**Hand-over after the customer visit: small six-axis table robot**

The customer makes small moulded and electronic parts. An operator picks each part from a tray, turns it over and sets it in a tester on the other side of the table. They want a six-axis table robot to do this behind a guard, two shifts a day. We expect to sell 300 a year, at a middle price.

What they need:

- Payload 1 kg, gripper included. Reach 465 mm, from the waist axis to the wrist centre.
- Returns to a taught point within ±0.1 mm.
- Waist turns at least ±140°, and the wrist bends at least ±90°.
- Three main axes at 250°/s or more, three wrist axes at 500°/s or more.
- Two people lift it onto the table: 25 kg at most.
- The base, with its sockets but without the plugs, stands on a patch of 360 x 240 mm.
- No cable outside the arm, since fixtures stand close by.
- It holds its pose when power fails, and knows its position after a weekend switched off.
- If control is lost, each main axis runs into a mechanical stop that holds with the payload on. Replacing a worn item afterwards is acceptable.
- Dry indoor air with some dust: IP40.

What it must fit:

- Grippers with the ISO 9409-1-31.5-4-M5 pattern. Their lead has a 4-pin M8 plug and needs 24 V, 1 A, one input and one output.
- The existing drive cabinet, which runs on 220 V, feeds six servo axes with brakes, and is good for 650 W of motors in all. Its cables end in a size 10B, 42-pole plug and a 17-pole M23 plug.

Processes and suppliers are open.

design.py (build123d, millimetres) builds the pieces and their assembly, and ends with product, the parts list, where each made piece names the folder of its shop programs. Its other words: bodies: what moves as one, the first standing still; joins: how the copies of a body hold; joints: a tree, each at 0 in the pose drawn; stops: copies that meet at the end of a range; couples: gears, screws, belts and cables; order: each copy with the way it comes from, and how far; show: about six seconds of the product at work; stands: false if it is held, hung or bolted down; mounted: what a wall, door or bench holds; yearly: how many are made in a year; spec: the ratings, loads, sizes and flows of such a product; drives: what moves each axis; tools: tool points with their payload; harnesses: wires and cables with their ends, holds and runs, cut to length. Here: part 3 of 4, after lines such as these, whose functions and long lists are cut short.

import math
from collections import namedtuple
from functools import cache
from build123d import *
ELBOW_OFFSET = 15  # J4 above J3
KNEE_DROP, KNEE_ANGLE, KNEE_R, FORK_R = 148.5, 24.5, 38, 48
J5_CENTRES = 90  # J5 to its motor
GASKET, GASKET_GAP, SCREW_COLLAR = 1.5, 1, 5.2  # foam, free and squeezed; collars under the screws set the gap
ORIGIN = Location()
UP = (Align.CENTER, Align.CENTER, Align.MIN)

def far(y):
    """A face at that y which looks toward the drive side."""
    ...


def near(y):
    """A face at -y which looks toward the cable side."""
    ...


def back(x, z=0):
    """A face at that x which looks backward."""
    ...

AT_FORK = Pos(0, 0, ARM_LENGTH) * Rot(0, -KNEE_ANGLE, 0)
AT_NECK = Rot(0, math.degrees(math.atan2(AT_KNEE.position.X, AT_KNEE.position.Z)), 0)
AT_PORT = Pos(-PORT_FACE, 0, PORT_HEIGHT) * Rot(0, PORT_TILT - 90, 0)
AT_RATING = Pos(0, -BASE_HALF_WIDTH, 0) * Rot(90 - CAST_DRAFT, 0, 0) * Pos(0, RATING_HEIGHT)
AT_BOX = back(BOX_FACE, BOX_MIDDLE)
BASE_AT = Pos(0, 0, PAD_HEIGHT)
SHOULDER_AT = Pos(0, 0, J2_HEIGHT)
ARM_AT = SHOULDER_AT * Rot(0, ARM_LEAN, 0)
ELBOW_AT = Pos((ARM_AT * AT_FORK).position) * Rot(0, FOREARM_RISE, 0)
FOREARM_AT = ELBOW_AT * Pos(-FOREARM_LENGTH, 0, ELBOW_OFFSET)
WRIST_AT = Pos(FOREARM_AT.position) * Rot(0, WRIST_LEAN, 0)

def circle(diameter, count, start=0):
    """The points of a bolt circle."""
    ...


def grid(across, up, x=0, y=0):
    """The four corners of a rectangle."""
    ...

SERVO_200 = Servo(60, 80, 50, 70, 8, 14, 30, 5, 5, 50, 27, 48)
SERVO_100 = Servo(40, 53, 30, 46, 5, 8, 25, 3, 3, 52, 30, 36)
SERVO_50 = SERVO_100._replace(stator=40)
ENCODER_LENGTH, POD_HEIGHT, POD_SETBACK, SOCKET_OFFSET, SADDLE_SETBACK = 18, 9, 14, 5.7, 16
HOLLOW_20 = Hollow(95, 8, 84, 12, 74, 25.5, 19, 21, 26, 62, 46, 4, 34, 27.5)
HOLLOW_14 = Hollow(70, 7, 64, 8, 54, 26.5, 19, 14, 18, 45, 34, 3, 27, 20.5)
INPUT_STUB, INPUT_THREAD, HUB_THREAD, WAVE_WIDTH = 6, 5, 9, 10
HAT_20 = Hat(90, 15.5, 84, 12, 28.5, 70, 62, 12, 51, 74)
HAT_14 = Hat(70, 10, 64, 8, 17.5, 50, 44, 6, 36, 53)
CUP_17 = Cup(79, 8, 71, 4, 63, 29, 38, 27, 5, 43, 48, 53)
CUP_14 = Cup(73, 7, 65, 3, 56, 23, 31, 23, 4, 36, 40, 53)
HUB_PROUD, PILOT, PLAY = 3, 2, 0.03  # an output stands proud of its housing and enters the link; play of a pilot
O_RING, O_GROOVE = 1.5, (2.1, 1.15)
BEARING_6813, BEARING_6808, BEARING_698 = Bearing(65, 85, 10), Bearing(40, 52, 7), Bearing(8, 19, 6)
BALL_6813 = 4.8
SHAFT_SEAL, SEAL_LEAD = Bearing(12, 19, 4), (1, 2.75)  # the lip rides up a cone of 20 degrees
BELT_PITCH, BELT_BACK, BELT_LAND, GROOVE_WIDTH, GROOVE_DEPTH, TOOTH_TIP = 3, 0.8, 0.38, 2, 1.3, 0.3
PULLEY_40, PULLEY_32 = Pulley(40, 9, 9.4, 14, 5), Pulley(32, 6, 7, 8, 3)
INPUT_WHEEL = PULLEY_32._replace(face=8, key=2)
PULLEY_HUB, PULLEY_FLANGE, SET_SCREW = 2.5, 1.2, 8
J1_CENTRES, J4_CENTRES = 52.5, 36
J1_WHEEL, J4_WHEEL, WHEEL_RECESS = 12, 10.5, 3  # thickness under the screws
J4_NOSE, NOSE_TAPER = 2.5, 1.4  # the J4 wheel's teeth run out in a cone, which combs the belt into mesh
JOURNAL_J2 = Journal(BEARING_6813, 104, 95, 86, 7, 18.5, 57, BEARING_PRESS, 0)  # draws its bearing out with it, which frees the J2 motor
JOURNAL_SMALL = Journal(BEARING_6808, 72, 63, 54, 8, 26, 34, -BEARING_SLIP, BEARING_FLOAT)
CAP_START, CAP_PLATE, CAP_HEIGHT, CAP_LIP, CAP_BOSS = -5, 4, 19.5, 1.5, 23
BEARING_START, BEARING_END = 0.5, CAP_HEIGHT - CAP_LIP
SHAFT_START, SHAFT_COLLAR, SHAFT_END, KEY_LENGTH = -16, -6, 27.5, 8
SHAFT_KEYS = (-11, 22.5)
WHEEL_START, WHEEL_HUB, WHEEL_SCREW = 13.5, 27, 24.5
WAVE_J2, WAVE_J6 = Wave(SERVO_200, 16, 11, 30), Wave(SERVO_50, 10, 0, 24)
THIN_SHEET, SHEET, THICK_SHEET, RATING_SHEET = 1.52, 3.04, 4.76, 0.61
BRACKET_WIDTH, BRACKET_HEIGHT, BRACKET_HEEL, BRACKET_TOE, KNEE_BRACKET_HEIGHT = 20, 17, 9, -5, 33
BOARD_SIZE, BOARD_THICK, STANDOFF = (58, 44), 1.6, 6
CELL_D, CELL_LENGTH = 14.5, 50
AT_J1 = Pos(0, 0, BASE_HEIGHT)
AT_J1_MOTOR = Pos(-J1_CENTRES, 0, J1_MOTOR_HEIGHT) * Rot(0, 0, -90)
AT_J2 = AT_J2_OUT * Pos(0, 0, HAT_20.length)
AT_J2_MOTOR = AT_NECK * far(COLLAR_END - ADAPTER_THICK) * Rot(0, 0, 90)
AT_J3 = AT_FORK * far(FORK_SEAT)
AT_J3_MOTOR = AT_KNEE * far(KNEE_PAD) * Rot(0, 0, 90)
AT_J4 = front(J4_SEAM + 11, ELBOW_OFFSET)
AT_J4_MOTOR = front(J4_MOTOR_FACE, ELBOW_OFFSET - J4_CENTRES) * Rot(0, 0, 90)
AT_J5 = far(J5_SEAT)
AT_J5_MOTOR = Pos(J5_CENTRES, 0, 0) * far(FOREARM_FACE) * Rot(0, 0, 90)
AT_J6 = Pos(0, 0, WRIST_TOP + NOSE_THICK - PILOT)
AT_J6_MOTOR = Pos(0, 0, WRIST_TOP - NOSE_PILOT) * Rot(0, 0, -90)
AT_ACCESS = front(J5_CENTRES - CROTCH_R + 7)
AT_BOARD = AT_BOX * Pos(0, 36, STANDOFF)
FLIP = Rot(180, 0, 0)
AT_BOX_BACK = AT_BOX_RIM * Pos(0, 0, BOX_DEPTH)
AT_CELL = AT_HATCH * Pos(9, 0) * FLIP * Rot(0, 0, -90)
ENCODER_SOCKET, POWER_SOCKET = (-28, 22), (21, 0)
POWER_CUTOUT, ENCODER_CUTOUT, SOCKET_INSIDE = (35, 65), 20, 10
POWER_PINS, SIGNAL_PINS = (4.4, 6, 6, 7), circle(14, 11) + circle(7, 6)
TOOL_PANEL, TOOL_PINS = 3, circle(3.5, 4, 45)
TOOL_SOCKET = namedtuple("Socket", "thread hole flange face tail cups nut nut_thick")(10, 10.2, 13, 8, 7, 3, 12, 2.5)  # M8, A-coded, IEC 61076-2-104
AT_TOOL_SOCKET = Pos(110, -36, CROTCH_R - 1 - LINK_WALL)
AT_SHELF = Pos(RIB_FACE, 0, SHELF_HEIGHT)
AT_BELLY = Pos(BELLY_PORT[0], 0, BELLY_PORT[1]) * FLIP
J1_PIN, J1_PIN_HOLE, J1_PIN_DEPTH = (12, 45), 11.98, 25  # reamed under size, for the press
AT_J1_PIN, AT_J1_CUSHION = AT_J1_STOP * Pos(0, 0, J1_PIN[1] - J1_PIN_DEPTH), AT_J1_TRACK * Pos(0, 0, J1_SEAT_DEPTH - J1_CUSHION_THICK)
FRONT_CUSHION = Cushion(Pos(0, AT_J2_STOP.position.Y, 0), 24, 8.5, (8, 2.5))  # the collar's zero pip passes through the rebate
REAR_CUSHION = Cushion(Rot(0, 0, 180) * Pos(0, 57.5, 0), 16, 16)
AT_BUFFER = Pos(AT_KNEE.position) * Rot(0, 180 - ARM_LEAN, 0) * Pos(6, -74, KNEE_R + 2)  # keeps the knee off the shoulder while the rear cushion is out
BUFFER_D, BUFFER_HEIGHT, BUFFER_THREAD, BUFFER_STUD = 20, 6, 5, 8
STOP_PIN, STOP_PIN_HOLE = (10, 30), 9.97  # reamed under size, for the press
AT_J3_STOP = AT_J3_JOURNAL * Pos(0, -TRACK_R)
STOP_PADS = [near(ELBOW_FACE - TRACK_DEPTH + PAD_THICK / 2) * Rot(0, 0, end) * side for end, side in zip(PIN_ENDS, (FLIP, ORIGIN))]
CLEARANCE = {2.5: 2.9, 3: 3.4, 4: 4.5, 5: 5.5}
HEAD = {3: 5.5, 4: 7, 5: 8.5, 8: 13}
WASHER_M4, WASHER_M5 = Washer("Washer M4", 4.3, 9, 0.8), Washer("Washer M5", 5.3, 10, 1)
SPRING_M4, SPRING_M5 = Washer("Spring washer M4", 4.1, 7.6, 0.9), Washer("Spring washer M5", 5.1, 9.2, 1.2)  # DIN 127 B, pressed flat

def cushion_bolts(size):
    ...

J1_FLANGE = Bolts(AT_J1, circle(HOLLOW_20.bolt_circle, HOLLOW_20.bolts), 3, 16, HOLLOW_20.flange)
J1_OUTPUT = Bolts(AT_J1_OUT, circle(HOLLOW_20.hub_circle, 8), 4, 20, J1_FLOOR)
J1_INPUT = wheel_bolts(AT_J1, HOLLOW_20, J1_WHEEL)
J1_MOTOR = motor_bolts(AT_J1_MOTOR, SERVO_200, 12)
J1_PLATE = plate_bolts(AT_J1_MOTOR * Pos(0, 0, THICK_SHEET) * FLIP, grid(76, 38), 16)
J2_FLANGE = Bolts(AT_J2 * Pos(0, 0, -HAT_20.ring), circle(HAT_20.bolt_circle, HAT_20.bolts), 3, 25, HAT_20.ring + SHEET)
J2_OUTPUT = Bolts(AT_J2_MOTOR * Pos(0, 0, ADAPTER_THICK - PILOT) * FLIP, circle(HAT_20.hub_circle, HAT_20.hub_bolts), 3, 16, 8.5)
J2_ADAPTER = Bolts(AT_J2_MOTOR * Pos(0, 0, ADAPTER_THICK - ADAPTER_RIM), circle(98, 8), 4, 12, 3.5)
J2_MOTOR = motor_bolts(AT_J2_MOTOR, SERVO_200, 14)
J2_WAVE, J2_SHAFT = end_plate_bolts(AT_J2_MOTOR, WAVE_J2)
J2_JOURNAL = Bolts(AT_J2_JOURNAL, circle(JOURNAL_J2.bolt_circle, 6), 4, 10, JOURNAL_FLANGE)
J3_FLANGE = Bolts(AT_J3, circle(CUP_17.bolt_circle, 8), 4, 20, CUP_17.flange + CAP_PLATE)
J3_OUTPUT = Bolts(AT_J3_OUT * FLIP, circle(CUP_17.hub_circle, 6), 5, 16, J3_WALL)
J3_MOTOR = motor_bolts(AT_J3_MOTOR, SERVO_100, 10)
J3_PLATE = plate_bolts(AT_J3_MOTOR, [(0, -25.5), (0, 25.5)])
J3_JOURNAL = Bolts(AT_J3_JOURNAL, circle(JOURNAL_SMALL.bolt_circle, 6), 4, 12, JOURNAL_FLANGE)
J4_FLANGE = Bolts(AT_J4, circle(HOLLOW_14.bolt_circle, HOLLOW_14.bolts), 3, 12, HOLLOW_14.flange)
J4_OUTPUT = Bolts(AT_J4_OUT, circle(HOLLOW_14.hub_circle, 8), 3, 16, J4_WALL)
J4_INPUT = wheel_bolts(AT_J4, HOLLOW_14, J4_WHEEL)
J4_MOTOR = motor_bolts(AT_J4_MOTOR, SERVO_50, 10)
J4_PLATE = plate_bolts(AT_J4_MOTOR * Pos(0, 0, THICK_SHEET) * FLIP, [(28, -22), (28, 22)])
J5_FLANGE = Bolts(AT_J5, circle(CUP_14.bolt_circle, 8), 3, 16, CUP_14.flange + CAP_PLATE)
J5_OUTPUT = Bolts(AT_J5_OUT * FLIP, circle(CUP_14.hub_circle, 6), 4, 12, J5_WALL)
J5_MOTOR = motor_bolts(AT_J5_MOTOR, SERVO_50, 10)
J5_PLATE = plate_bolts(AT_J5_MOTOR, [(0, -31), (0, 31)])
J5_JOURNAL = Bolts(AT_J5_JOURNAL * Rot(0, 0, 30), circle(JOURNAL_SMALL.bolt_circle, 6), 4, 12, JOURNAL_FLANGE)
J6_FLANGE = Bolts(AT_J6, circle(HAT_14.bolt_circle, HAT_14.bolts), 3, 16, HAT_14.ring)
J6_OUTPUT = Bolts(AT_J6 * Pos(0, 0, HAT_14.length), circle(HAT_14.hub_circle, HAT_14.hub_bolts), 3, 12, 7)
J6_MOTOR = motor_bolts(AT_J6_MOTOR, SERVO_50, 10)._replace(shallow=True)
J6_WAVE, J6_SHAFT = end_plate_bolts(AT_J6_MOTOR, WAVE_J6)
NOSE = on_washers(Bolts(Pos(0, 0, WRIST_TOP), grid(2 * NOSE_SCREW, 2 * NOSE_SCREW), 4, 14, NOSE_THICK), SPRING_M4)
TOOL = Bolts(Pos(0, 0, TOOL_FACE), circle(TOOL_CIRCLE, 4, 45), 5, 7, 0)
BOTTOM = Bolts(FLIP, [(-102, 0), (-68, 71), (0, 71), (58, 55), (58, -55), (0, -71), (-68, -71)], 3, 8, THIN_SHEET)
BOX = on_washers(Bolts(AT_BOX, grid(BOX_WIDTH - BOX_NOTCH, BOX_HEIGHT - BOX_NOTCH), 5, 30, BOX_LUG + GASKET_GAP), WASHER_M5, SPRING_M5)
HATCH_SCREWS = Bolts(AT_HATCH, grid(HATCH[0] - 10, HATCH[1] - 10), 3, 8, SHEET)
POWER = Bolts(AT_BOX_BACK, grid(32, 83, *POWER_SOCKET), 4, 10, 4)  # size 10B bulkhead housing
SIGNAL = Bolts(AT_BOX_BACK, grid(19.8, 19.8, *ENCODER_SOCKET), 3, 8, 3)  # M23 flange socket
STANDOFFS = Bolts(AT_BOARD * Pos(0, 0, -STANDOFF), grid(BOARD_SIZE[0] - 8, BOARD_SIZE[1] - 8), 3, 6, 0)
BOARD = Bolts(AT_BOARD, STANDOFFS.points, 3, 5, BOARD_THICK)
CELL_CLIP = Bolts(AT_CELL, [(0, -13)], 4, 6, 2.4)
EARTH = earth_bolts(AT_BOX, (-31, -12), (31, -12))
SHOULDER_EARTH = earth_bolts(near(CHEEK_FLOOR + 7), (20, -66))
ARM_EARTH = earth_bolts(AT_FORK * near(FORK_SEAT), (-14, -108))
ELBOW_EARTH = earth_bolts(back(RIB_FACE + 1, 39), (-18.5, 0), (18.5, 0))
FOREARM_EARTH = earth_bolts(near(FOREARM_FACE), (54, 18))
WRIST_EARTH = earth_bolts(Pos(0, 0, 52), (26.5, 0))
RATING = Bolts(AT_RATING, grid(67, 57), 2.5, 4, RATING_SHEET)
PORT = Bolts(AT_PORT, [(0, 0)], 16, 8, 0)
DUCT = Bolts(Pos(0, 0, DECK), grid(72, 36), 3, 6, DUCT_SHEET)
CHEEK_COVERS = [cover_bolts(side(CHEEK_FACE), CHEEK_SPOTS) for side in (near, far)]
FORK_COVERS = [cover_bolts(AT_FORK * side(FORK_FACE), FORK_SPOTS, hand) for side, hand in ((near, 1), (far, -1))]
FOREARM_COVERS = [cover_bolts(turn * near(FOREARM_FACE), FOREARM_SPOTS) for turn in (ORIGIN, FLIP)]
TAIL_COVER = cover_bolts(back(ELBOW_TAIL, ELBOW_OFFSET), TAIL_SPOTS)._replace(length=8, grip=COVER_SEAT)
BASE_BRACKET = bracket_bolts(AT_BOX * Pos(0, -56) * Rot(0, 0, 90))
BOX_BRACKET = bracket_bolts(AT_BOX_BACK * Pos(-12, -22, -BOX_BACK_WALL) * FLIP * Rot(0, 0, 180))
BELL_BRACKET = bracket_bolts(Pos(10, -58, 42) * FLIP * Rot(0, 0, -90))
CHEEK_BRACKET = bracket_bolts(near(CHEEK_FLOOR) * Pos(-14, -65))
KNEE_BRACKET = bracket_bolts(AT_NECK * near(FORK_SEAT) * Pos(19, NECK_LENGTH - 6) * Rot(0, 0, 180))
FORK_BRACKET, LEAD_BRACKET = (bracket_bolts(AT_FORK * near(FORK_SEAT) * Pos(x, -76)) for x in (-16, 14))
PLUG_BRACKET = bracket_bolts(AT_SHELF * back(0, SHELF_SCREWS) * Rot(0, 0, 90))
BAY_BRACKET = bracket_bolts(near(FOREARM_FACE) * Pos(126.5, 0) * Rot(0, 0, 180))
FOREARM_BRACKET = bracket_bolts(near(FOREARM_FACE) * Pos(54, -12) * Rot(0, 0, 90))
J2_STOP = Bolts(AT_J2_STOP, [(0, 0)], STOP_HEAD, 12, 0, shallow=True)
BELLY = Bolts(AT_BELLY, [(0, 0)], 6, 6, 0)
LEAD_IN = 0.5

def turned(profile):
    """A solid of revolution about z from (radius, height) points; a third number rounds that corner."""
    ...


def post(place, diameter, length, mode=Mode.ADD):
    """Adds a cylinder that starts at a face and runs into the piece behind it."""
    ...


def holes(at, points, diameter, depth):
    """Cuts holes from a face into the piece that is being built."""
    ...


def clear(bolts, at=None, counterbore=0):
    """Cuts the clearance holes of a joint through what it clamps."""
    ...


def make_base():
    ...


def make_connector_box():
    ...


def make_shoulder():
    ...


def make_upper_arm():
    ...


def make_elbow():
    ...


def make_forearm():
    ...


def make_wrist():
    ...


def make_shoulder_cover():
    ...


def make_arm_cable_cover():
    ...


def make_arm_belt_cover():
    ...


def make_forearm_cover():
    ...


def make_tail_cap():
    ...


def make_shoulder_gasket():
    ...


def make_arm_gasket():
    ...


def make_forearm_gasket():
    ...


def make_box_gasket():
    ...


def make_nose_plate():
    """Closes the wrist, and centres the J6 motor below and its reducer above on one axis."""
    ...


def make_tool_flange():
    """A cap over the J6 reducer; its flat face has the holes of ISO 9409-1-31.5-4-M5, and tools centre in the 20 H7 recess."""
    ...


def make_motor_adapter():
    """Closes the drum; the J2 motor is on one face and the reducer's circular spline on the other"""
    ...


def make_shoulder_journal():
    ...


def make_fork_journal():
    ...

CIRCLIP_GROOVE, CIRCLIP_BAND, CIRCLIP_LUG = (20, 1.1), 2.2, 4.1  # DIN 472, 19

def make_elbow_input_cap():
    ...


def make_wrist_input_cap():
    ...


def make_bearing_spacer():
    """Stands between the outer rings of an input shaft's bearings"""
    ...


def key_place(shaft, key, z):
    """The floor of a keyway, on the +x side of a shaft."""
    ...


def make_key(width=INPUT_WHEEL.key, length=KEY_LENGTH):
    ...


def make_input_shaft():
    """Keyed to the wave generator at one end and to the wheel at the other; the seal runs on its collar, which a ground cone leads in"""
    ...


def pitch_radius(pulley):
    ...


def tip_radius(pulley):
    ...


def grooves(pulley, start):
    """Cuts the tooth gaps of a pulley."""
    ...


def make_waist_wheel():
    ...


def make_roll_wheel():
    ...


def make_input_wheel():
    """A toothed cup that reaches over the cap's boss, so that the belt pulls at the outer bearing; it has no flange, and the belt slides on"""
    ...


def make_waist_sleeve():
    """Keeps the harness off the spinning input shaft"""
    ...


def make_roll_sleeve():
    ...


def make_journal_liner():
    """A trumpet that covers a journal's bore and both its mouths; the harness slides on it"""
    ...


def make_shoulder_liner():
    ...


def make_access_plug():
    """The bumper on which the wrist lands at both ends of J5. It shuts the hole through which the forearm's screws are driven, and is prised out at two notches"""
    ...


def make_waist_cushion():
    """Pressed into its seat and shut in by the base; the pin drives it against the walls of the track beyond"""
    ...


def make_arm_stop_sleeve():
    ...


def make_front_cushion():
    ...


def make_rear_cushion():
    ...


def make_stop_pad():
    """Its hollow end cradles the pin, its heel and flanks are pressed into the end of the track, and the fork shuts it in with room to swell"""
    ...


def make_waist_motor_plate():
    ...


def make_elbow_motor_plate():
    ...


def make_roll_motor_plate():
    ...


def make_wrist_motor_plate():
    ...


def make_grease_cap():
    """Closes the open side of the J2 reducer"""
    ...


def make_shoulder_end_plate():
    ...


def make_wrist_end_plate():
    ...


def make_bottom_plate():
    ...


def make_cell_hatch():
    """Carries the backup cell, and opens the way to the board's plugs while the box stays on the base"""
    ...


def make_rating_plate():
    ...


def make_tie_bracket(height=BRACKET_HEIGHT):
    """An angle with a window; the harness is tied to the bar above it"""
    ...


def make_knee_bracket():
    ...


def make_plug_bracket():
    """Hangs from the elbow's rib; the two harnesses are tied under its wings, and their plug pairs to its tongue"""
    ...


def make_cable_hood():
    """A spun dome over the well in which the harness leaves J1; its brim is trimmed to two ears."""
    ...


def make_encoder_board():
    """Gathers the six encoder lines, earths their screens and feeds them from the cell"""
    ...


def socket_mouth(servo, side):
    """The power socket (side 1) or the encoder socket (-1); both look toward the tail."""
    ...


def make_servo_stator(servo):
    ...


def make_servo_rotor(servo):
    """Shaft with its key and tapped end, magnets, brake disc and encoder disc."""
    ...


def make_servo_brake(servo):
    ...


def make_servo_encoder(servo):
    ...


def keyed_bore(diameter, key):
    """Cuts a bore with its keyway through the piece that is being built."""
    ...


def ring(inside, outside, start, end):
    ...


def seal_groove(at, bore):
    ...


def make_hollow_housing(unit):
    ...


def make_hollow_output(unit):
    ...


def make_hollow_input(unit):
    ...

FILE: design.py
def make_hat_flexspline(unit):
    """The hat-shaped flexspline with the outer ring of the crossed roller bearing."""
    with BuildPart() as hat:
        add(ring(unit.hub + 0.2, unit.outside, 0, unit.ring))
        chamfer(hat.edges().filter_by(GeomType.CIRCLE).group_by(SortBy.RADIUS)[-1], 0.3)
        add(ring(unit.pitch - 1, unit.hub + 1, 0, 2))
        add(ring(unit.pitch - 1, unit.pitch + 0.6, 0, unit.length - 1))
        holes(Pos(0, 0, unit.ring), circle(unit.bolt_circle, unit.bolts), CLEARANCE[3], unit.ring)
        seal_groove(FLIP, unit.seal)
    return hat.part


def make_hat_circular_spline(unit):
    """The circular spline with the inner ring of the crossed roller bearing."""
    with BuildPart() as spline:
        add(ring(unit.pitch + 1, unit.hub, 2.2, unit.length))
        chamfer(spline.edges().filter_by(GeomType.CIRCLE).group_by(SortBy.RADIUS)[-1], LEAD_IN)
        holes(Pos(0, 0, unit.length), circle(unit.hub_circle, unit.hub_bolts), 3, HUB_THREAD)
    return spline.part


def hub_screw_place(height):
    """A set screw on an input shaft."""
    return Pos(0, 0, height) * far(INPUT_WHEEL.bore / 2 + SET_SCREW)


def make_cup_wave_generator(unit):
    with BuildPart() as cam:
        Cylinder(INPUT_WHEEL.bore / 2 + SET_SCREW, WAVE_WIDTH, align=UP)
        post(Pos(0, 0, WAVE_WIDTH), unit.pitch - 1.1, WAVE_WIDTH / 2)
        keyed_bore(INPUT_WHEEL.bore, INPUT_WHEEL.key)
        post(Pos(0, 0, WAVE_WIDTH / 4) * near(0), 3, 20, Mode.SUBTRACT)
    return cam.part


def make_hat_wave_generator(unit, wave, bolts):
    """The same on a motor's shaft; its hub ends flush with the shaft and is tapped for the end plate."""
    with BuildPart() as cam:
        post(ORIGIN, wave.plate, wave.hub)
        post(Pos(0, 0, -wave.cam), unit.pitch - 1.1, WAVE_WIDTH / 2)
        keyed_bore(wave.servo.shaft, wave.servo.key)
        holes(ORIGIN, bolts.points, bolts.size, bolts.length)
    return cam.part


def make_cup_housing(unit):
    """The circular spline with the outer ring of the crossed roller bearing."""
    nose = HUB_PROUD - unit.nose
    with BuildPart() as housing:
        add(ring(unit.pitch + 1, unit.body, nose, 0))
        chamfer(housing.edges().group_by(Axis.Z)[0].sort_by(SortBy.RADIUS)[-1], LEAD_IN)
        add(ring(unit.pitch + 1, unit.outside, 0, unit.flange))
        add(ring(unit.hub + 0.2, unit.pitch + 1, nose, nose + 3))
        post(Pos(0, 0, unit.flange), unit.recess, PILOT + 0.5, Mode.SUBTRACT)
        holes(Pos(0, 0, unit.flange), circle(unit.bolt_circle, 8), CLEARANCE[unit.screw], unit.flange)
        seal_groove(Pos(0, 0, unit.flange), unit.seal)
    return housing.part


def make_cup_output(unit):
    """The cup-shaped flexspline on the output hub."""
    with BuildPart() as output:
        post(Pos(0, 0, -unit.nose) * FLIP, unit.hub, HUB_PROUD + 4)
        chamfer(output.edges().sort_by(Axis.Z)[0], LEAD_IN)
        post(Pos(0, 0, unit.flange - 4), unit.pitch + 0.6, unit.flange + unit.nose - HUB_PROUD - 7.2)
        post(Pos(0, 0, unit.flange), unit.pitch - 1, 2 - SHAFT_START, Mode.SUBTRACT)
        holes(Pos(0, 0, -unit.nose) * FLIP, circle(unit.hub_circle, 6), unit.hub_thread, HUB_THREAD)
    return output.part


def belt_middle(pulley):
    return PULLEY_HUB + PULLEY_FLANGE + pulley.face / 2


def set_screw_place(pulley):
    return Pos(0, 0, belt_middle(pulley)) * far(pulley.bore / 2 + SET_SCREW)


def make_pulley(pulley):
    with BuildPart() as wheel:
        Cylinder(pulley.bore / 2 + 1.2, PULLEY_HUB, align=UP)
        with Locations((0, 0, belt_middle(pulley))):
            Cylinder(tip_radius(pulley), pulley.face)
        grooves(pulley, PULLEY_HUB + PULLEY_FLANGE)
        with Locations((0, 0, PULLEY_HUB), (0, 0, PULLEY_HUB + PULLEY_FLANGE + pulley.face)):
            Cylinder(tip_radius(pulley) + 2.3, PULLEY_FLANGE, align=UP)
        keyed_bore(pulley.bore, pulley.key)
        post(Pos(0, 0, belt_middle(pulley)) * near(0), 3, 30, Mode.SUBTRACT)
    return wheel.part


def make_belt(pulley, centres):
    """An endless belt round two like pulleys, the second on +x."""
    radius = pitch_radius(pulley)
    half = centres + math.pi * radius

    def point(along, depth):
        """Clockwise from the top of the first pulley, inside the pitch line."""
        lap, along = divmod(along % (2 * half), half)
        turn = max(along - centres, 0) / radius
        x, y = min(along, centres) + (radius - depth) * math.sin(turn), (radius - depth) * math.cos(turn)
        return (centres - x, -y) if lap else (x, y)

    tooth = [(-0.95, 0), (-0.5, 1.05), (0.5, 1.05), (0.95, 0)]
    inside = [point(k * BELT_PITCH + along, BELT_LAND - 0.02 + depth) for k in range(round(2 * half / BELT_PITCH)) for along, depth in tooth]
    with BuildPart() as belt:
        with BuildSketch():
            SlotCenterPoint((centres / 2, 0), (0, 0), 2 * (radius + BELT_BACK))
            Polygon(*inside[::-1], align=None, mode=Mode.SUBTRACT)
        extrude(amount=pulley.belt / 2, both=True)
    return belt.part


def make_bearing_ring(bearing, outer, ball=0):
    parting = bearing.bore + (bearing.outside - bearing.bore) / 3
    with BuildPart() as race:
        add(ring(parting + 0.1, bearing.outside, 0, bearing.width) if outer else ring(bearing.bore, parting, 0, bearing.width))
        chamfer(race.edges().filter_by(GeomType.CIRCLE).group_by(SortBy.RADIUS)[-1 if outer else 0], 0.3)
        if ball:
            with Locations((0, 0, bearing.width / 2)):
                Torus(parting / 2, (ball + 0.1 * outer) / 2, mode=Mode.SUBTRACT if outer else Mode.ADD)
    return race.part


def hexagon_socket(at, across, depth):
    with BuildSketch(Plane(at)) as socket:
        RegularPolygon(across / 2, 6, major_radius=False)
    extrude(socket.sketch, amount=-depth, mode=Mode.SUBTRACT)


@cache
def make_cap_screw(size, length):
    with BuildPart() as screw:
        Cylinder(HEAD[size] / 2, size, align=UP)
        chamfer(screw.edges().sort_by(Axis.Z)[-1], size / 10)
        post(ORIGIN, size, length)
        hexagon_socket(Pos(0, 0, size), {3: 2.5, 4: 3, 5: 4, 8: 6}[size], 0.55 * size)
    return screw.part


@cache
def make_washer(size):
    with BuildPart() as washer:
        add(ring(size.bore, size.outside, 0, size.thick))
        if size in (SPRING_M4, SPRING_M5):
            Box(size.outside, size.thick / 2, 3 * size.thick, align=(Align.MIN, Align.CENTER, Align.CENTER), mode=Mode.SUBTRACT)
    return washer.part


def make_button_screw():
    with BuildPart() as screw:
        add(turned([(0, 0), (2.35, 0), (2.35, 0.3), (2, 0.8), (1.1, 1.4), (0, 1.4)]))
        post(ORIGIN, RATING.size, RATING.length)
        hexagon_socket(Pos(0, 0, 1.4), 1.5, 1)
    return screw.part


def make_set_screw(size=3, length=SET_SCREW):
    with BuildPart() as screw:
        post(ORIGIN, size, length)
        hexagon_socket(ORIGIN, size / 2, 2)
    return screw.part


def make_o_ring(bore):
    with BuildPart() as seal:
        Torus((bore + O_RING) / 2, O_RING / 2)
    return seal.part


def make_circlip():
    outside, gap, eye = CIRCLIP_GROOVE[0] / 2, 5, 2
    eyes = [Rot(0, 0, side * 35) * Pos(outside - CIRCLIP_LUG + eye, 0) for side in (-1, 1)]
    with BuildPart() as clip:
        with BuildSketch():
            Circle(outside)
            Circle(outside - CIRCLIP_BAND, mode=Mode.SUBTRACT)
            with Locations(*eyes):
                Circle(eye)
                Circle(eye / 2, mode=Mode.SUBTRACT)
            Rectangle(2 * outside, gap, align=(Align.MIN, Align.CENTER), mode=Mode.SUBTRACT)
        extrude(amount=-1)
    return clip.part


def make_shaft_seal():
    """Its open side and lip look toward the grease."""
    lip, outside, width = SHAFT_SEAL.bore / 2, SHAFT_SEAL.outside / 2, SHAFT_SEAL.width
    return turned([(lip, 1), (lip + 0.6, 0.4), (lip + 1.6, 0.4), (lip + 1.6, width - 1.2), (outside - 1.2, width - 1.2), (outside - 1.2, 0), (outside, 0), (outside, width), (lip + 0.8, width)])


def make_stop_pin(diameter, length):
    with BuildPart() as pin:
        post(ORIGIN, diameter, length)
        chamfer(pin.edges().filter_by(GeomType.CIRCLE), LEAD_IN)
        post(ORIGIN, 6, diameter, Mode.SUBTRACT)
    return pin.part


def make_buffer():
    with BuildPart() as buffer:
        Cylinder(BUFFER_D / 2, BUFFER_HEIGHT, align=UP)
        fillet(buffer.edges().sort_by(Axis.Z)[-1], 1)
        post(ORIGIN, BUFFER_THREAD, BUFFER_STUD)
        hexagon_socket(Pos(0, 0, BUFFER_HEIGHT), 5, 4)
    return buffer.part


def make_port_plug():
    with BuildPart() as plug:
        add(turned([(0, 0), (11, 0), (11, 1.5), (9, 1.5), (9, 2.5), (10.5, 2.5), (10.5, 6, 1.5), (0, 6)]))
        post(ORIGIN, PORT.size, PORT.length)
        hexagon_socket(Pos(0, 0, 6), 8, 5)
    return plug.part


def make_standoff():
    with BuildPart() as standoff:
        with BuildSketch():
            RegularPolygon(2.75, 6, major_radius=False)
        extrude(amount=STANDOFF)
        post(ORIGIN, 3, STANDOFFS.length)
        post(Pos(0, 0, STANDOFF), 3, 4.5, Mode.SUBTRACT)
    return standoff.part


CLIP_BAND = CELL_CLIP.grip / 2
CELL_AXIS = back(CELL_LENGTH / 2, CELL_D / 2 + CLIP_BAND)


def make_cell():
    with BuildPart() as cell:
        post(CELL_AXIS, CELL_D, CELL_LENGTH)
        fillet(cell.edges().filter_by(GeomType.CIRCLE), 0.8)
    return cell.part


def make_cell_clip():
    with BuildPart() as clip:
        post(back(5, CELL_AXIS.position.Z), CELL_D + 2 * CLIP_BAND, 10)
        Box(10, 18, CELL_CLIP.grip, align=(Align.CENTER, Align.MAX, Align.MIN))
        post(CELL_AXIS, CELL_D, CELL_LENGTH, Mode.SUBTRACT)
        clear(CELL_CLIP, ORIGIN)
    return clip.part


def make_power_socket():
    """Bulkhead housing of size 10B with a 42-pole crimp insert."""
    with BuildPart() as socket:
        with BuildSketch():
            RectangleRounded(43, 93, 4)
        extrude(amount=POWER.grip)
        with BuildSketch():
            RectangleRounded(43, 73, 5)
        extrude(amount=27)
        with BuildSketch():
            RectangleRounded(POWER_CUTOUT[0] - 1, POWER_CUTOUT[1] - 1, 4)
        extrude(amount=-SOCKET_INSIDE)
        with BuildSketch(Plane.XY.offset(27)):
            RectangleRounded(35, 65, 3)
        extrude(amount=-15, mode=Mode.SUBTRACT)
        with Locations((0, 0, 12)):
            with GridLocations(*POWER_PINS):
                Cylinder(0.8, 10, align=UP)
        for side in (1, -1):  # pegs for the hood's levers
            with Locations(*[Pos(0, y, 16) * Rot(0, side * 90, 0) * Pos(0, 0, 21) for y in (-20, 20)]):
                Cylinder(2.5, 5, align=UP)
        holes(Pos(0, 0, POWER.grip), grid(32, 83), CLEARANCE[4], POWER.grip)
    return socket.part


def make_encoder_socket():
    with BuildPart() as socket:
        with BuildSketch():
            RectangleRounded(26, 26, 3)
        extrude(amount=SIGNAL.grip)
        add(turned([(0, -SOCKET_INSIDE), (9.8, -SOCKET_INSIDE), (9.8, 1), (10.5, 1), (10.5, 10), (11.2, 10), (11.2, 19), (9.5, 19), (9.5, 9), (0, 9)]))
        with Locations(*[(x, y, 9) for x, y in SIGNAL_PINS]):
            Cylinder(0.5, 8, align=UP)
        holes(Pos(0, 0, SIGNAL.grip), grid(19.8, 19.8), CLEARANCE[3], SIGNAL.grip)
    return socket.part


def make_tool_socket():
    """Feeds a gripper from the top of the forearm"""
    size = TOOL_SOCKET
    with BuildPart() as socket:
        post(Pos(0, 0, size.face), size.thread, size.face + size.tail)
        post(ORIGIN, size.flange, 2)
        add(ring(5.4, 8, 1, size.face), mode=Mode.SUBTRACT)
        holes(Pos(0, 0, size.face), TOOL_PINS, 1, 7)
        for x, y in TOOL_PINS:
            post(Pos(x, y, -size.tail), 1.4, size.cups)
    return socket.part


def make_socket_nut():
    with BuildPart() as nut:
        with BuildSketch():
            RegularPolygon(TOOL_SOCKET.nut / 2, 6, major_radius=False)
            Circle(TOOL_SOCKET.thread / 2, mode=Mode.SUBTRACT)
        extrude(amount=TOOL_SOCKET.nut_thick)
    return nut.part


# Where the copies stand

def way(at):
    return tuple(at.z_axis.direction)


def spot(at, x=0, y=0, z=0):
    return tuple((at * Pos(x, y, z)).position)


Stage = namedtuple("Stage", "belt rotor pulley")


def belt_stage(middle, motor, pulley, centres):
    """Places of a belt, and of the rotor and pulley that drive it, with their teeth in mesh."""
    rotor = motor * Rot(0, 0, centres % BELT_PITCH / BELT_PITCH * 360 / pulley.teeth)
    height = (motor.inverse() * middle).position.Z
    toward = Vector(spot(motor, z=height)) - middle.position
    return Stage(Location(Plane(middle.position, toward, way(middle))), rotor, rotor * Pos(0, 0, height - belt_middle(pulley)))


GEAR = {1: BASE_AT * AT_J1, 2: SHOULDER_AT * AT_J2 * FLIP, 3: ARM_AT * AT_J3, 4: ELBOW_AT * AT_J4, 5: FOREARM_AT * AT_J5, 6: WRIST_AT * AT_J6}
MOTOR = {1: BASE_AT * AT_J1_MOTOR, 2: ARM_AT * AT_J2_MOTOR, 3: ARM_AT * AT_J3_MOTOR, 4: ELBOW_AT * AT_J4_MOTOR, 5: FOREARM_AT * AT_J5_MOTOR, 6: WRIST_AT * AT_J6_MOTOR}
SERVOS = {1: SERVO_200, 2: SERVO_200, 3: SERVO_100, 4: SERVO_50, 5: SERVO_50, 6: SERVO_50}
WHEEL = {1: BASE_AT * J1_INPUT.at * Pos(0, 0, J1_WHEEL) * FLIP, 4: ELBOW_AT * J4_INPUT.at * Pos(0, 0, J4_WHEEL) * FLIP}
CAP = {3: GEAR[3] * Pos(0, 0, CUP_17.flange), 5: GEAR[5] * Pos(0, 0, CUP_14.flange)}
DRIVEN = {axis: cap * Pos(0, 0, WHEEL_START + INPUT_WHEEL.face / 2) for axis, cap in CAP.items()}
STAGE = {1: belt_stage(WHEEL[1] * Pos(0, 0, PULLEY_40.face / 2), MOTOR[1], PULLEY_40, J1_CENTRES),
         3: belt_stage(DRIVEN[3], MOTOR[3], PULLEY_32, KNEE_DROP),
         4: belt_stage(WHEEL[4] * Pos(0, 0, J4_NOSE + PULLEY_32.face / 2), MOTOR[4], PULLEY_32, J4_CENTRES),
         5: belt_stage(DRIVEN[5], MOTOR[5], PULLEY_32, J5_CENTRES)}
WAVE = {axis: cap * Pos(0, 0, SHAFT_START) for axis, cap in CAP.items()}
INPUT_BEARINGS = [cap * Pos(0, 0, z) for cap in CAP.values() for z in (BEARING_START, BEARING_END - BEARING_698.width)]
SMALL_PULLEYS = [STAGE[axis].pulley for axis in (3, 4, 5)]
JOURNAL = {2: SHOULDER_AT * J2_JOURNAL.at, 3: ARM_AT * J3_JOURNAL.at, 5: FOREARM_AT * J5_JOURNAL.at}
FLANGE_AT = WRIST_AT * TOOL.at
BOX_AT, BOX_BACK, BOARD_AT, CELL_AT = (BASE_AT * at for at in (AT_BOX, AT_BOX_BACK, AT_BOARD, AT_CELL))
TOOL_SOCKET_AT, SHELF_AT = FOREARM_AT * AT_TOOL_SOCKET, ELBOW_AT * AT_SHELF
CHEEK_SIDES = [SHOULDER_AT * bolts.at for bolts in CHEEK_COVERS]
FORK_SIDES = [ARM_AT * bolts.at for bolts in FORK_COVERS]
FOREARM_SIDES = [FOREARM_AT * bolts.at for bolts in FOREARM_COVERS]
ON_GASKET, SQUEEZED = Pos(0, 0, GASKET_GAP), Pos(0, 0, (GASKET_GAP - GASKET) / 2)

# Each screwed joint: the body that it moves with, its link's place, and its screws
SCREWED = {
    "J1 flange": ("base", BASE_AT, J1_FLANGE), "J1 wheel": ("J1 input", BASE_AT, J1_INPUT), "J1 motor": ("base", BASE_AT, J1_MOTOR),
    "J1 plate": ("base", BASE_AT, J1_PLATE), "J1 output": ("shoulder", SHOULDER_AT, J1_OUTPUT),
    "J2 flange": ("shoulder", SHOULDER_AT, J2_FLANGE), "J2 output": ("upper arm", ARM_AT, J2_OUTPUT), "J2 adapter": ("upper arm", ARM_AT, J2_ADAPTER),
    "J2 motor": ("upper arm", ARM_AT, J2_MOTOR), "J2 journal": ("shoulder", SHOULDER_AT, J2_JOURNAL),
    "J3 flange": ("upper arm", ARM_AT, J3_FLANGE), "J3 output": ("elbow", ELBOW_AT, J3_OUTPUT), "J3 motor": ("upper arm", ARM_AT, J3_MOTOR),
    "J3 plate": ("upper arm", ARM_AT, J3_PLATE), "J3 journal": ("upper arm", ARM_AT, J3_JOURNAL),
    "J4 flange": ("elbow", ELBOW_AT, J4_FLANGE), "J4 wheel": ("J4 input", ELBOW_AT, J4_INPUT), "J4 motor": ("elbow", ELBOW_AT, J4_MOTOR),
    "J4 plate": ("elbow", ELBOW_AT, J4_PLATE), "J4 output": ("forearm", FOREARM_AT, J4_OUTPUT),
    "J5 flange": ("forearm", FOREARM_AT, J5_FLANGE), "J5 output": ("wrist", WRIST_AT, J5_OUTPUT), "J5 motor": ("forearm", FOREARM_AT, J5_MOTOR),
    "J5 plate": ("forearm", FOREARM_AT, J5_PLATE), "J5 journal": ("forearm", FOREARM_AT, J5_JOURNAL),
    "J6 flange": ("wrist", WRIST_AT, J6_FLANGE), "J6 output": ("flange", WRIST_AT, J6_OUTPUT), "J6 motor": ("wrist", WRIST_AT, J6_MOTOR), "nose": ("wrist", WRIST_AT, NOSE),
    "base bracket": ("base", BASE_AT, BASE_BRACKET), "cheek bracket": ("shoulder", SHOULDER_AT, CHEEK_BRACKET),
    "fork bracket": ("upper arm", ARM_AT, FORK_BRACKET), "forearm bracket": ("forearm", FOREARM_AT, FOREARM_BRACKET),
    "bell bracket": ("base", BASE_AT, BELL_BRACKET), "lead bracket": ("upper arm", ARM_AT, LEAD_BRACKET), "knee bracket": ("upper arm", ARM_AT, KNEE_BRACKET),
    "plug bracket": ("elbow", ELBOW_AT, PLUG_BRACKET), "bay bracket": ("forearm", FOREARM_AT, BAY_BRACKET),
    "J2 wave": ("J2 rotor", ARM_AT, J2_WAVE), "J2 shaft": ("J2 rotor", ARM_AT, J2_SHAFT), "J6 wave": ("J6 rotor", WRIST_AT, J6_WAVE), "J6 shaft": ("J6 rotor", WRIST_AT, J6_SHAFT),
    "J2 stop": ("upper arm", ARM_AT, J2_STOP),
    "front cushion": ("shoulder", SHOULDER_AT, cushion_bolts(FRONT_CUSHION)), "rear cushion": ("shoulder", SHOULDER_AT, cushion_bolts(REAR_CUSHION)),
    "box bracket": ("base", BASE_AT, BOX_BRACKET), "hatch": ("base", BASE_AT, HATCH_SCREWS),
    "bottom": ("base", BASE_AT, BOTTOM), "box": ("base", BASE_AT, BOX), "power": ("base", BASE_AT, POWER), "signal": ("base", BASE_AT, SIGNAL),
    "board": ("base", BASE_AT, BOARD), "cell": ("base", BASE_AT, CELL_CLIP), "earth": ("base", BASE_AT, EARTH), "hood": ("shoulder", SHOULDER_AT, DUCT),
    "shoulder earth": ("shoulder", SHOULDER_AT, SHOULDER_EARTH), "arm earth": ("upper arm", ARM_AT, ARM_EARTH), "elbow earth": ("elbow", ELBOW_AT, ELBOW_EARTH),
    "forearm earth": ("forearm", FOREARM_AT, FOREARM_EARTH), "wrist earth": ("wrist", WRIST_AT, WRIST_EARTH),
    "cheek 1": ("shoulder", SHOULDER_AT, CHEEK_COVERS[0]), "cheek 2": ("shoulder", SHOULDER_AT, CHEEK_COVERS[1]),
    "fork 1": ("upper arm", ARM_AT, FORK_COVERS[0]), "fork 2": ("upper arm", ARM_AT, FORK_COVERS[1]), "tail": ("elbow", ELBOW_AT, TAIL_COVER),
    "forearm 1": ("forearm", FOREARM_AT, FOREARM_COVERS[0]), "forearm 2": ("forearm", FOREARM_AT, FOREARM_COVERS[1]),
}
FACE = {joint: link * bolts.at for joint, (_, link, bolts) in SCREWED.items()}
BRACKETS = ["base bracket", "cheek bracket", "fork bracket", "forearm bracket", "lead bracket", "bell bracket", "box bracket"]
HANGING = Pos(0, 0, THIN_SHEET) * FLIP  # a bracket whose leg reaches in past the edge of its seat
Fastener = namedtuple("Fastener", "piece name joint body at")


def list_fasteners():
    found = []
    for joint, (body, _, bolts) in SCREWED.items():
        stack = [(f"Screw M{bolts.size}x{bolts.length}", bolts.grip)]
        for washer in bolts.washers[::-1]:
            stack.insert(0, (washer.name, stack[0][1] - washer.thick))
        for piece, height in stack:
            for x, y in bolts.points:
                number = sum(f.piece == piece for f in found) + 1
                found.append(Fastener(piece, f"{piece}-{number}", joint, body, FACE[joint] * Pos(x, y, height)))
    return found


FASTENERS = list_fasteners()


def screws(size, length):
    return [f.at * make_cap_screw(size, length) for f in FASTENERS if f.piece == f"Screw M{size}x{length}"]


def washers(size):
    return [f.at * make_washer(size) for f in FASTENERS if f.piece == size.name]


if __name__ == "__main__":
    shoulder_cover, forearm_cover, shoulder_gasket, arm_gasket, forearm_gasket = make_shoulder_cover(), make_forearm_cover(), make_shoulder_gasket(), make_arm_gasket(), make_forearm_gasket()
    fork_journal, input_shaft, tie_bracket, small_pulley = make_fork_journal(), make_input_shaft(), make_tie_bracket(), make_pulley(PULLEY_32)
    input_wheel = make_input_wheel()
    assembly = Compound(children=[
        BASE_AT * make_base(),  # Base-1
        SHOULDER_AT * make_shoulder(),  # Shoulder-1
        ARM_AT * make_upper_arm(),  # Upper arm-1
        ELBOW_AT * make_elbow(),  # Elbow-1
        FOREARM_AT * make_forearm(),  # Forearm-1
        WRIST_AT * make_wrist(),  # Wrist-1
        FACE["nose"] * make_nose_plate(),  # Nose plate-1
        FLANGE_AT * make_tool_flange(),  # Tool flange-1
        BOX_AT * ON_GASKET * make_connector_box(),  # Connector box-1
        BOX_AT * SQUEEZED * make_box_gasket(),  # Box gasket-1
        FACE["hatch"] * make_cell_hatch(),  # Cell hatch-1
        FACE["bottom"] * make_bottom_plate(),  # Bottom plate-1
        BASE_AT * AT_RATING * make_rating_plate(),  # Rating plate-1
        FACE["hood"] * make_cable_hood(),  # Cable hood-1
        *[at * ON_GASKET * shoulder_cover for at in CHEEK_SIDES],  # Shoulder cover
        FORK_SIDES[0] * ON_GASKET * make_arm_cable_cover(),  # Arm cable cover-1
        FORK_SIDES[1] * ON_GASKET * make_arm_belt_cover(),  # Arm belt cover-1
        *[at * ON_GASKET * forearm_cover for at in FOREARM_SIDES],  # Forearm cover
        FACE["tail"] * make_tail_cap(),  # Tail cap-1
        *[at * SQUEEZED * shoulder_gasket for at in CHEEK_SIDES],  # Shoulder gasket
        FORK_SIDES[0] * SQUEEZED * arm_gasket,  # Arm gasket-1
        FORK_SIDES[1] * ON_GASKET * Rot(0, 180, 0) * SQUEEZED * arm_gasket,  # Arm gasket-2
        *[at * SQUEEZED * forearm_gasket for at in FOREARM_SIDES],  # Forearm gasket
        FOREARM_AT * AT_ACCESS * make_access_plug(),  # Access plug-1
        GEAR[1] * make_hollow_housing(HOLLOW_20),  # J1 reducer housing-1
        GEAR[1] * make_hollow_output(HOLLOW_20),  # J1 reducer output-1
        GEAR[1] * make_hollow_input(HOLLOW_20),  # J1 wave generator-1
        GEAR[2] * make_hat_flexspline(HAT_20),  # J2 flexspline-1

        FACE["J2 output"] * Pos(0, 0, -HAT_20.length) * make_hat_circular_spline(HAT_20),  # J2 circular spline-1
        FACE["J2 wave"] * make_hat_wave_generator(HAT_20, WAVE_J2, J2_WAVE),  # J2 wave generator-1
        GEAR[3] * make_cup_housing(CUP_17),  # J3 circular spline-1
        FACE["J3 output"] * FLIP * Pos(0, 0, CUP_17.nose) * make_cup_output(CUP_17),  # J3 flexspline-1
        WAVE[3] * make_cup_wave_generator(CUP_17),  # J3 wave generator-1
        GEAR[4] * make_hollow_housing(HOLLOW_14),  # J4 reducer housing-1
        GEAR[4] * make_hollow_output(HOLLOW_14),  # J4 reducer output-1
        GEAR[4] * make_hollow_input(HOLLOW_14),  # J4 wave generator-1
        GEAR[5] * make_cup_housing(CUP_14),  # J5 circular spline-1
        FACE["J5 output"] * FLIP * Pos(0, 0, CUP_14.nose) * make_cup_output(CUP_14),  # J5 flexspline-1
        WAVE[5] * make_cup_wave_generator(CUP_14),  # J5 wave generator-1
        GEAR[6] * make_hat_flexspline(HAT_14),  # J6 flexspline-1
        GEAR[6] * make_hat_circular_spline(HAT_14),  # J6 circular spline-1
        FACE["J6 wave"] * make_hat_wave_generator(HAT_14, WAVE_J6, J6_WAVE),  # J6 wave generator-1
        FACE["J2 wave"] * make_shoulder_end_plate(),  # Shoulder end plate-1
        FACE["J6 wave"] * make_wrist_end_plate(),  # Wrist end plate-1
        *[MOTOR[axis] * make_servo_stator(SERVO_200) for axis in (1, 2)],  # Servo 200 W stator
        *[at * make_servo_rotor(SERVO_200) for at in (STAGE[1].rotor, MOTOR[2])],  # Servo 200 W rotor
        *[MOTOR[axis] * make_servo_brake(SERVO_200) for axis in (1, 2)],  # Servo 200 W brake
        *[MOTOR[axis] * make_servo_encoder(SERVO_200) for axis in (1, 2)],  # Servo 200 W encoder
        MOTOR[3] * make_servo_stator(SERVO_100),  # Servo 100 W stator-1
        STAGE[3].rotor * make_servo_rotor(SERVO_100),  # Servo 100 W rotor-1
        MOTOR[3] * make_servo_brake(SERVO_100),  # Servo 100 W brake-1
        MOTOR[3] * make_servo_encoder(SERVO_100),  # Servo 100 W encoder-1
        *[MOTOR[axis] * make_servo_stator(SERVO_50) for axis in (4, 5, 6)],  # Servo 50 W stator
        *[at * make_servo_rotor(SERVO_50) for at in (STAGE[4].rotor, STAGE[5].rotor, MOTOR[6])],  # Servo 50 W rotor
        *[MOTOR[axis] * make_servo_brake(SERVO_50) for axis in (4, 5, 6)],  # Servo 50 W brake
        *[MOTOR[axis] * make_servo_encoder(SERVO_50) for axis in (4, 5, 6)],  # Servo 50 W encoder
        MOTOR[1] * make_waist_motor_plate(),  # Waist motor plate-1
        MOTOR[2] * make_motor_adapter(),  # Motor adapter-1
        MOTOR[3] * make_elbow_motor_plate(),  # Elbow motor plate-1
        MOTOR[4] * make_roll_motor_plate(),  # Roll motor plate-1
        MOTOR[5] * make_wrist_motor_plate(),  # Wrist motor plate-1
        GEAR[2] * FLIP * make_grease_cap(),  # Grease cap-1
        CAP[3] * make_elbow_input_cap(),  # Elbow input cap-1
        CAP[5] * make_wrist_input_cap(),  # Wrist input cap-1
        *[at * input_shaft for at in CAP.values()],  # Input shaft
        *[at * key_place(INPUT_WHEEL.bore, INPUT_WHEEL.key, z) * make_key() for at in CAP.values() for z in SHAFT_KEYS],  # Key
        *[at * make_bearing_ring(BEARING_698, False) for at in INPUT_BEARINGS],  # Bearing 698 inner
        *[at * make_bearing_ring(BEARING_698, True) for at in INPUT_BEARINGS],  # Bearing 698 outer
        *[at * Pos(0, 0, BEARING_START + BEARING_698.width) * make_bearing_spacer() for at in CAP.values()],  # Bearing spacer
        *[at * Pos(0, 0, CAP_START) * make_shaft_seal() for at in CAP.values()],  # Shaft seal
        *[at * input_wheel for at in CAP.values()],  # Input wheel
        *[at * Pos(0, 0, BEARING_START) * make_circlip() for at in CAP.values()],  # Circlip
        WHEEL[1] * make_waist_wheel(),  # Waist wheel-1
        WHEEL[4] * make_roll_wheel(),  # Roll wheel-1
        STAGE[1].pulley * make_pulley(PULLEY_40),  # Pulley 40-1
        *[at * small_pulley for at in SMALL_PULLEYS],  # Pulley 32
        *[at * set_screw_place(PULLEY_32) * make_set_screw() for at in SMALL_PULLEYS],  # Set screw
        *[at * hub_screw_place(WHEEL_SCREW) * make_set_screw() for at in CAP.values()],  # Set screw
        STAGE[1].pulley * set_screw_place(PULLEY_40) * make_set_screw(),  # Set screw-6
        *[at * hub_screw_place(WAVE_WIDTH / 4) * make_set_screw() for at in WAVE.values()],  # Set screw
        STAGE[1].belt * make_belt(PULLEY_40, J1_CENTRES),  # J1 belt-1
        STAGE[3].belt * make_belt(PULLEY_32, KNEE_DROP),  # J3 belt-1
        STAGE[4].belt * make_belt(PULLEY_32, J4_CENTRES),  # J4 belt-1
        STAGE[5].belt * make_belt(PULLEY_32, J5_CENTRES),  # J5 belt-1
        JOURNAL[2] * make_shoulder_journal(),  # Shoulder journal-1
        JOURNAL[2] * Pos(0, 0, -JOURNAL_J2.reach) * make_bearing_ring(BEARING_6813, False, BALL_6813),  # Bearing 6813 inner-1
        JOURNAL[2] * Pos(0, 0, -JOURNAL_J2.reach) * make_bearing_ring(BEARING_6813, True, BALL_6813),  # Bearing 6813 outer-1
        *[JOURNAL[axis] * fork_journal for axis in (3, 5)],  # Fork journal
        *[JOURNAL[axis] * make_journal_liner() for axis in (3, 5)],  # Journal liner
        JOURNAL[2] * make_shoulder_liner(),  # Shoulder liner-1
        *[JOURNAL[axis] * Pos(0, 0, -JOURNAL_SMALL.reach) * make_bearing_ring(BEARING_6808, False) for axis in (3, 5)],  # Bearing 6808 inner
        *[JOURNAL[axis] * Pos(0, 0, -JOURNAL_SMALL.reach) * make_bearing_ring(BEARING_6808, True) for axis in (3, 5)],  # Bearing 6808 outer
        FACE["J1 output"] * make_waist_sleeve(),  # Waist sleeve-1
        FACE["J4 output"] * make_roll_sleeve(),  # Roll sleeve-1
        GEAR[2] * Pos(0, 0, O_GROOVE[1] / 2) * make_o_ring(HAT_20.seal),  # Large O ring-1
        *[at * Pos(0, 0, O_GROOVE[1] / 2) * make_o_ring(HAT_14.seal) for at in (CAP[3] * FLIP, CAP[5] * FLIP, GEAR[6])],  # Small O ring
        *[FACE[joint] * tie_bracket for joint in BRACKETS],  # Tie bracket
        FACE["bay bracket"] * HANGING * tie_bracket,  # Tie bracket-8
        FACE["knee bracket"] * HANGING * make_knee_bracket(),  # Knee bracket-1
        SHELF_AT * make_plug_bracket(),  # Plug bracket-1
        BASE_AT * AT_J1_PIN * make_stop_pin(*J1_PIN),  # Waist stop pin-1
        SHOULDER_AT * AT_J1_CUSHION * make_waist_cushion(),  # Waist cushion-1
        FACE["J2 stop"] * make_arm_stop_sleeve(),  # Arm stop sleeve-1
        FACE["front cushion"] * make_front_cushion(),  # Front cushion-1
        FACE["rear cushion"] * make_rear_cushion(),  # Rear cushion-1
        ARM_AT * AT_BUFFER * make_buffer(),  # Stop buffer-1
        ARM_AT * AT_J3_STOP * make_stop_pin(*STOP_PIN),  # Stop pin-1
        *[ELBOW_AT * at * make_stop_pad() for at in STOP_PADS],  # Stop pad
        ELBOW_AT * AT_BELLY * make_set_screw(BELLY.size, BELLY.length),  # Belly plug-1
        TOOL_SOCKET_AT * make_tool_socket(),  # Tool socket-1
        TOOL_SOCKET_AT * Pos(0, 0, TOOL_PANEL) * make_socket_nut(),  # Socket nut-1
        BASE_AT * AT_PORT * make_port_plug(),  # Port plug-1
        BOX_BACK * Pos(*POWER_SOCKET) * make_power_socket(),  # Power socket-1
        BOX_BACK * Pos(*ENCODER_SOCKET) * make_encoder_socket(),  # Encoder socket-1
        BOARD_AT * make_encoder_board(),  # Encoder board-1
        *[BOARD_AT * Pos(x, y, -STANDOFF) * make_standoff() for x, y in STANDOFFS.points],  # Standoff
        CELL_AT * make_cell(),  # Backup cell-1
        CELL_AT * make_cell_clip(),  # Cell clip-1
        *[BASE_AT * AT_RATING * Pos(x, y, RATING.grip) * make_button_screw() for x, y in RATING.points],  # Button screw
        *washers(WASHER_M4),  # Washer M4
        *washers(WASHER_M5),  # Washer M5
        *washers(SPRING_M4),  # Spring washer M4
        *washers(SPRING_M5),  # Spring washer M5
        *screws(3, 5),  # Screw M3x5
        *screws(3, 6),  # Screw M3x6
        *screws(3, 8),  # Screw M3x8
        *screws(3, 10),  # Screw M3x10
        *screws(3, 12),  # Screw M3x12
        *screws(3, 14),  # Screw M3x14
        *screws(3, 16),  # Screw M3x16
        *screws(3, 25),  # Screw M3x25
        *screws(4, 6),  # Screw M4x6
        *screws(4, 8),  # Screw M4x8
        *screws(4, 10),  # Screw M4x10
        *screws(4, 12),  # Screw M4x12
        *screws(4, 14),  # Screw M4x14
        *screws(4, 16),  # Screw M4x16
        *screws(4, 20),  # Screw M4x20
        *screws(5, 10),  # Screw M5x10
        *screws(5, 16),  # Screw M5x16
        *screws(5, 30),  # Screw M5x30
        *screws(8, 12),  # Screw M8x12
    ])

# Electrics. The cabinet holds the amplifiers, the brake outputs and the stop circuit, which cuts both.
#   Motor phases: one amplifier an axis, 220 V three-phase; 1.6 A rated, 4.8 A peak (200 W), 1.1 A, 3.3 A (100 and 50 W); power socket to each Micro-Fit plug
#   Brakes: 24 V, 0.3 A each, one output an axis, released when fed; power socket to the same plug
#   Earth: power socket to the base; from there a bond to a screw on every link (nowhere thinner than the phases; 0.08 ohm to the wrist), and a wire to each motor's frame
#   Encoders: 5 V, 0.1 A each, and a twisted RS-485 pair; encoder socket to the board (1 A fuse), and on to each GH plug
#   Screens: a drain wire on a pin of its own in every plug, joined to the base by the board's four standoffs
#   Turn counters: 0.2 mA in all, from the 3.6 V cell through a Schottky diode and 100 ohms: 3.3 V, against the encoders' alarm at 3.1
#   Gripper: 24 V, 1 A, one output and one input; power socket to the M8 socket on the forearm
# Power and signals run up the arm as two bundles, each in a loose braid of its own; the signals' is of metallised fibre, and the drain wires earth it as their screen
# No jacketed cable crosses a joint: in the braids the fine-stranded single wires lie greased, so that each twists by itself
AXES = range(1, 7)
ROLL_AT = ELBOW_AT * Pos(0, 0, ELBOW_OFFSET)
NECK_AT, FORK_AT = ARM_AT * AT_NECK, ARM_AT * AT_FORK
CABINET_PINS = ["5V_IN", "GND"] + [f"SD{axis}_{line}" for axis in AXES for line in "AB"] + ["SCREEN"] * len(AXES)
ENCODER_PINS = {axis: ["+5V", "GND", f"SD{axis}_A", f"SD{axis}_B", "VBAT", "SCREEN"] for axis in AXES}
ARM_HEADERS = {"J2": AXES[:3], "J4": AXES[3:]}
MOTOR_LINES = [("U", "red"), ("V", "white"), ("W", "black"), ("PE", "green-yellow"), ("BRAKE", "yellow"), ("BRAKE_RETURN", "blue")]
TOOL_LINES = [("TOOL_24V", "brown", 1), ("TOOL_OUT", "white", 0.5), ("TOOL_0V", "blue", 1), ("TOOL_IN", "black", 0.01)]
TOOL_CONTACT = len(MOTOR_LINES) * len(AXES)
LEAD_HEIGHT = {2: 8, 3: 17}  # of the plug pairs on their bracket
PAIR = "2x0.08 screened twisted pair robot cable with drain wire"  # only where nothing moves
FLEX = "PTFE flex 600 V"
Bundle = namedtuple("Bundle", "name side cover end plug tail")
POWER_BUNDLE = Bundle("power", 1, "braid", "drive", "Micro-Fit 2x3", 24)
SIGNAL_BUNDLE = Bundle("signal", -1, "grey braid", "encoder", "JST GH 6", 28)
ELBOW_PLUGS = {POWER_BUNDLE: (THIN_SHEET + 3.8, {"J5 drive": "Micro-Fit 2x2", "J6 drive": "Micro-Fit 2x2", "brakes": "Nano-Fit 2x2"}),
               SIGNAL_BUNDLE: (-2.8, {"tool": "DF11 4", "J5 encoder": "DF11 6", "J6 encoder": "DF11 6"})}
OPEN_WELL, OPEN_ARM = "Waist sleeve-1", "Tie bracket-8"  # the steps after which the bundles are threaded through J1, and led on to the wrist


def heading(at, x=0, y=0, z=0):
    return tuple((Vector(spot(at, x, y, z)) - at.position).normalized())


def tie(copy, at, point, along):
    """The bundle lies along the bracket, and only the tie passes its window; a wrap of cloth tape under the tie is left off"""
    return {"tie": copy, "at": spot(at, *point), "along": heading(at, *along)}


def bar_tie(copy, at, side, across, height=BRACKET_HEIGHT):
    """A bundle so thick lies outside (1) or inside (-1) a bracket's top bar."""
    return tie(copy, at, (BRACKET_HEEL - THIN_SHEET / 2 + side * (THIN_SHEET + across) / 2, 0, height - 3), (0, 1, 0))


def bracket_ties(bundle, **across):
    return {name: bar_tie(f"Tie bracket-{BRACKETS.index(f'{name} bracket') + 1}", FACE[f"{name} bracket"], bundle.side, size) for name, size in across.items()}


def socket_end(copy, centre, pins):
    inside = BOX_BACK * Pos(*centre, -SOCKET_INSIDE)
    return {"on": copy, "by": "solder", "at": spot(inside), "out": heading(inside, z=-1), "pins": {str(n): spot(inside, *pin) for n, pin in enumerate(pins, 1)}}


def ring_end(copy, joint, out, stud=0):
    """A ring terminal under an earth screw; its wire leaves that way in the screw's face."""
    return {"on": copy, "by": "ring M4", "at": spot(FACE[joint], *SCREWED[joint][2].points[stud]), "out": heading(FACE[joint], *out), "row": way(FACE[joint])}


def motor_plug(axis, bundle):
    motor = MOTOR[axis]
    return {"on": servo(axis)[0], "by": bundle.plug, "at": spot(motor, *socket_mouth(SERVOS[axis], bundle.side)), "out": heading(motor, z=-1), "row": heading(motor, y=1), "keyed": "length"}


def motor_tie(axis, side=0):
    """On the saddle behind a motor's sockets."""
    size = SERVOS[axis]
    return tie(*servo(axis, "brake"), MOTOR[axis], (size.side / 2 + 5.2, 2.2 * side, -size.stator - SADDLE_SETBACK), (0, 0, 1))


def pins(end, count=6, before=0):
    return [f"{end}.{before + n + 1}" for n in range(count)]


def data_pair(axis, start, end):
    """An encoder's screened pair and its drain wire, between three pins at each end."""
    (first, here), (last, there) = (zip(*(pin.split(".") for pin in side)) for side in (start, end))
    cores = zip((f"SD{axis}_A", f"SD{axis}_B", "SCREEN"), here, there, ("blue", "violet", "bare"), (0.03, 0.03, 0))
    return {"kind": PAIR, "d": 2, "from": first[0], "to": last[0], "cores": [list(core) for core in cores]}


def drive_lines(axis, start, end):
    """The six wires of a motor and its brake between two places, each of which has six power pins and six encoder pins."""
    gauge, amps = ("AWG22", 1.6) if SERVOS[axis] == SERVO_200 else ("AWG24", 1.1)
    wires = []
    for (line, colour), here, there in zip(MOTOR_LINES, start(axis)[0], end(axis)[0]):
        size = "AWG26" if line.startswith("BRAKE") else gauge
        wires.append([line if line == "PE" else f"{line}{axis}", here, there, f"{size} {colour} {FLEX}", amps if line in "UVW" else 0 if line == "PE" else 0.3])
    return wires


def encoder_lines(axis, start, end):
    kinds = [(f"orange {FLEX}", 0.1), (f"grey {FLEX}", 0.1), (f"blue {FLEX} twisted pair", 0.03), (f"violet {FLEX} twisted pair", 0.03), (f"brown {FLEX}", 0.1), ("bare flex drain wire", 0)]
    return [[net, here, there, f"AWG28 {kind}", amps] for net, here, there, (kind, amps) in zip(ENCODER_PINS[axis], start(axis)[1], end(axis)[1], kinds)]


def tool_lines(start, end):
    return [[net, here, there, f"AWG26 {colour} {FLEX}", amps] for (net, colour, amps), here, there in zip(TOOL_LINES, pins(start), pins(end))]


def bond(size, *rings):
    return [["PE", f"{here}.1", f"{there}.1", f"{size} green-yellow {FLEX}"] for here, there in zip(rings, rings[1:])]


def with_words(places, **words):
    return {name: {**place, **words} for name, place in places.items()}


def harness(name, bundle, after, ends, holds, trunks, tails, motors, wires):
    """The trunks are in braid, and the short tails to the plugs are bare."""
    plugs = {f"{bundle.end}{axis}": motor_plug(axis, bundle) for axis in motors}
    ties = {f"motor {axis}": motor_tie(axis, bundle.side) for axis in motors}
    runs = [{"via": via, "cover": bundle.cover} for via in trunks] + tails + [[hold, bundle.tail, plug] for hold, plug in zip(ties, plugs)]
    return {"name": f"{name} {bundle.name}", "after": after, "ends": {**plugs, **ends}, "holds": {**ties, **holds}, "runs": runs, "wires": wires}


def at_box(axis):
    header, axes = next(item for item in ARM_HEADERS.items() if axis in item[1])
    return pins("power", before=6 * (axis - 1)), pins(f"board {header}", before=6 * axes.index(axis))


def at_fork(axis):
    return pins(f"J{axis} drive"), pins(f"J{axis} encoder")


def at_elbow(axis):
    return pins(f"J{axis} drive", 4) + pins("brakes", 2, 2 * (axis - 5)), pins(f"J{axis} encoder")


def at_motor(axis):
    return pins(f"drive{axis}"), pins(f"encoder{axis}")


def arm_lines(lines):
    return [wire for axis, end in zip(AXES, (at_motor, at_fork, at_fork, at_motor, at_elbow, at_elbow)) for wire in lines(axis, at_box, end)]


def wrist_lines(lines):
    return [wire for axis in AXES[4:] for wire in lines(axis, at_elbow, at_motor)]


def power_contacts(first, count):
    pitch_x, pitch_y, columns, rows = POWER_PINS
    contacts = [((i - (columns - 1) / 2) * pitch_x, (j - (rows - 1) / 2) * pitch_y) for j in range(rows) for i in range(columns)][first:first + count]
    x, y = (sum(values) / count for values in zip(*contacts))
    return socket_end("Power socket-1", (POWER_SOCKET[0] + x, POWER_SOCKET[1] + y), [(u - x, v - y) for u, v in contacts])
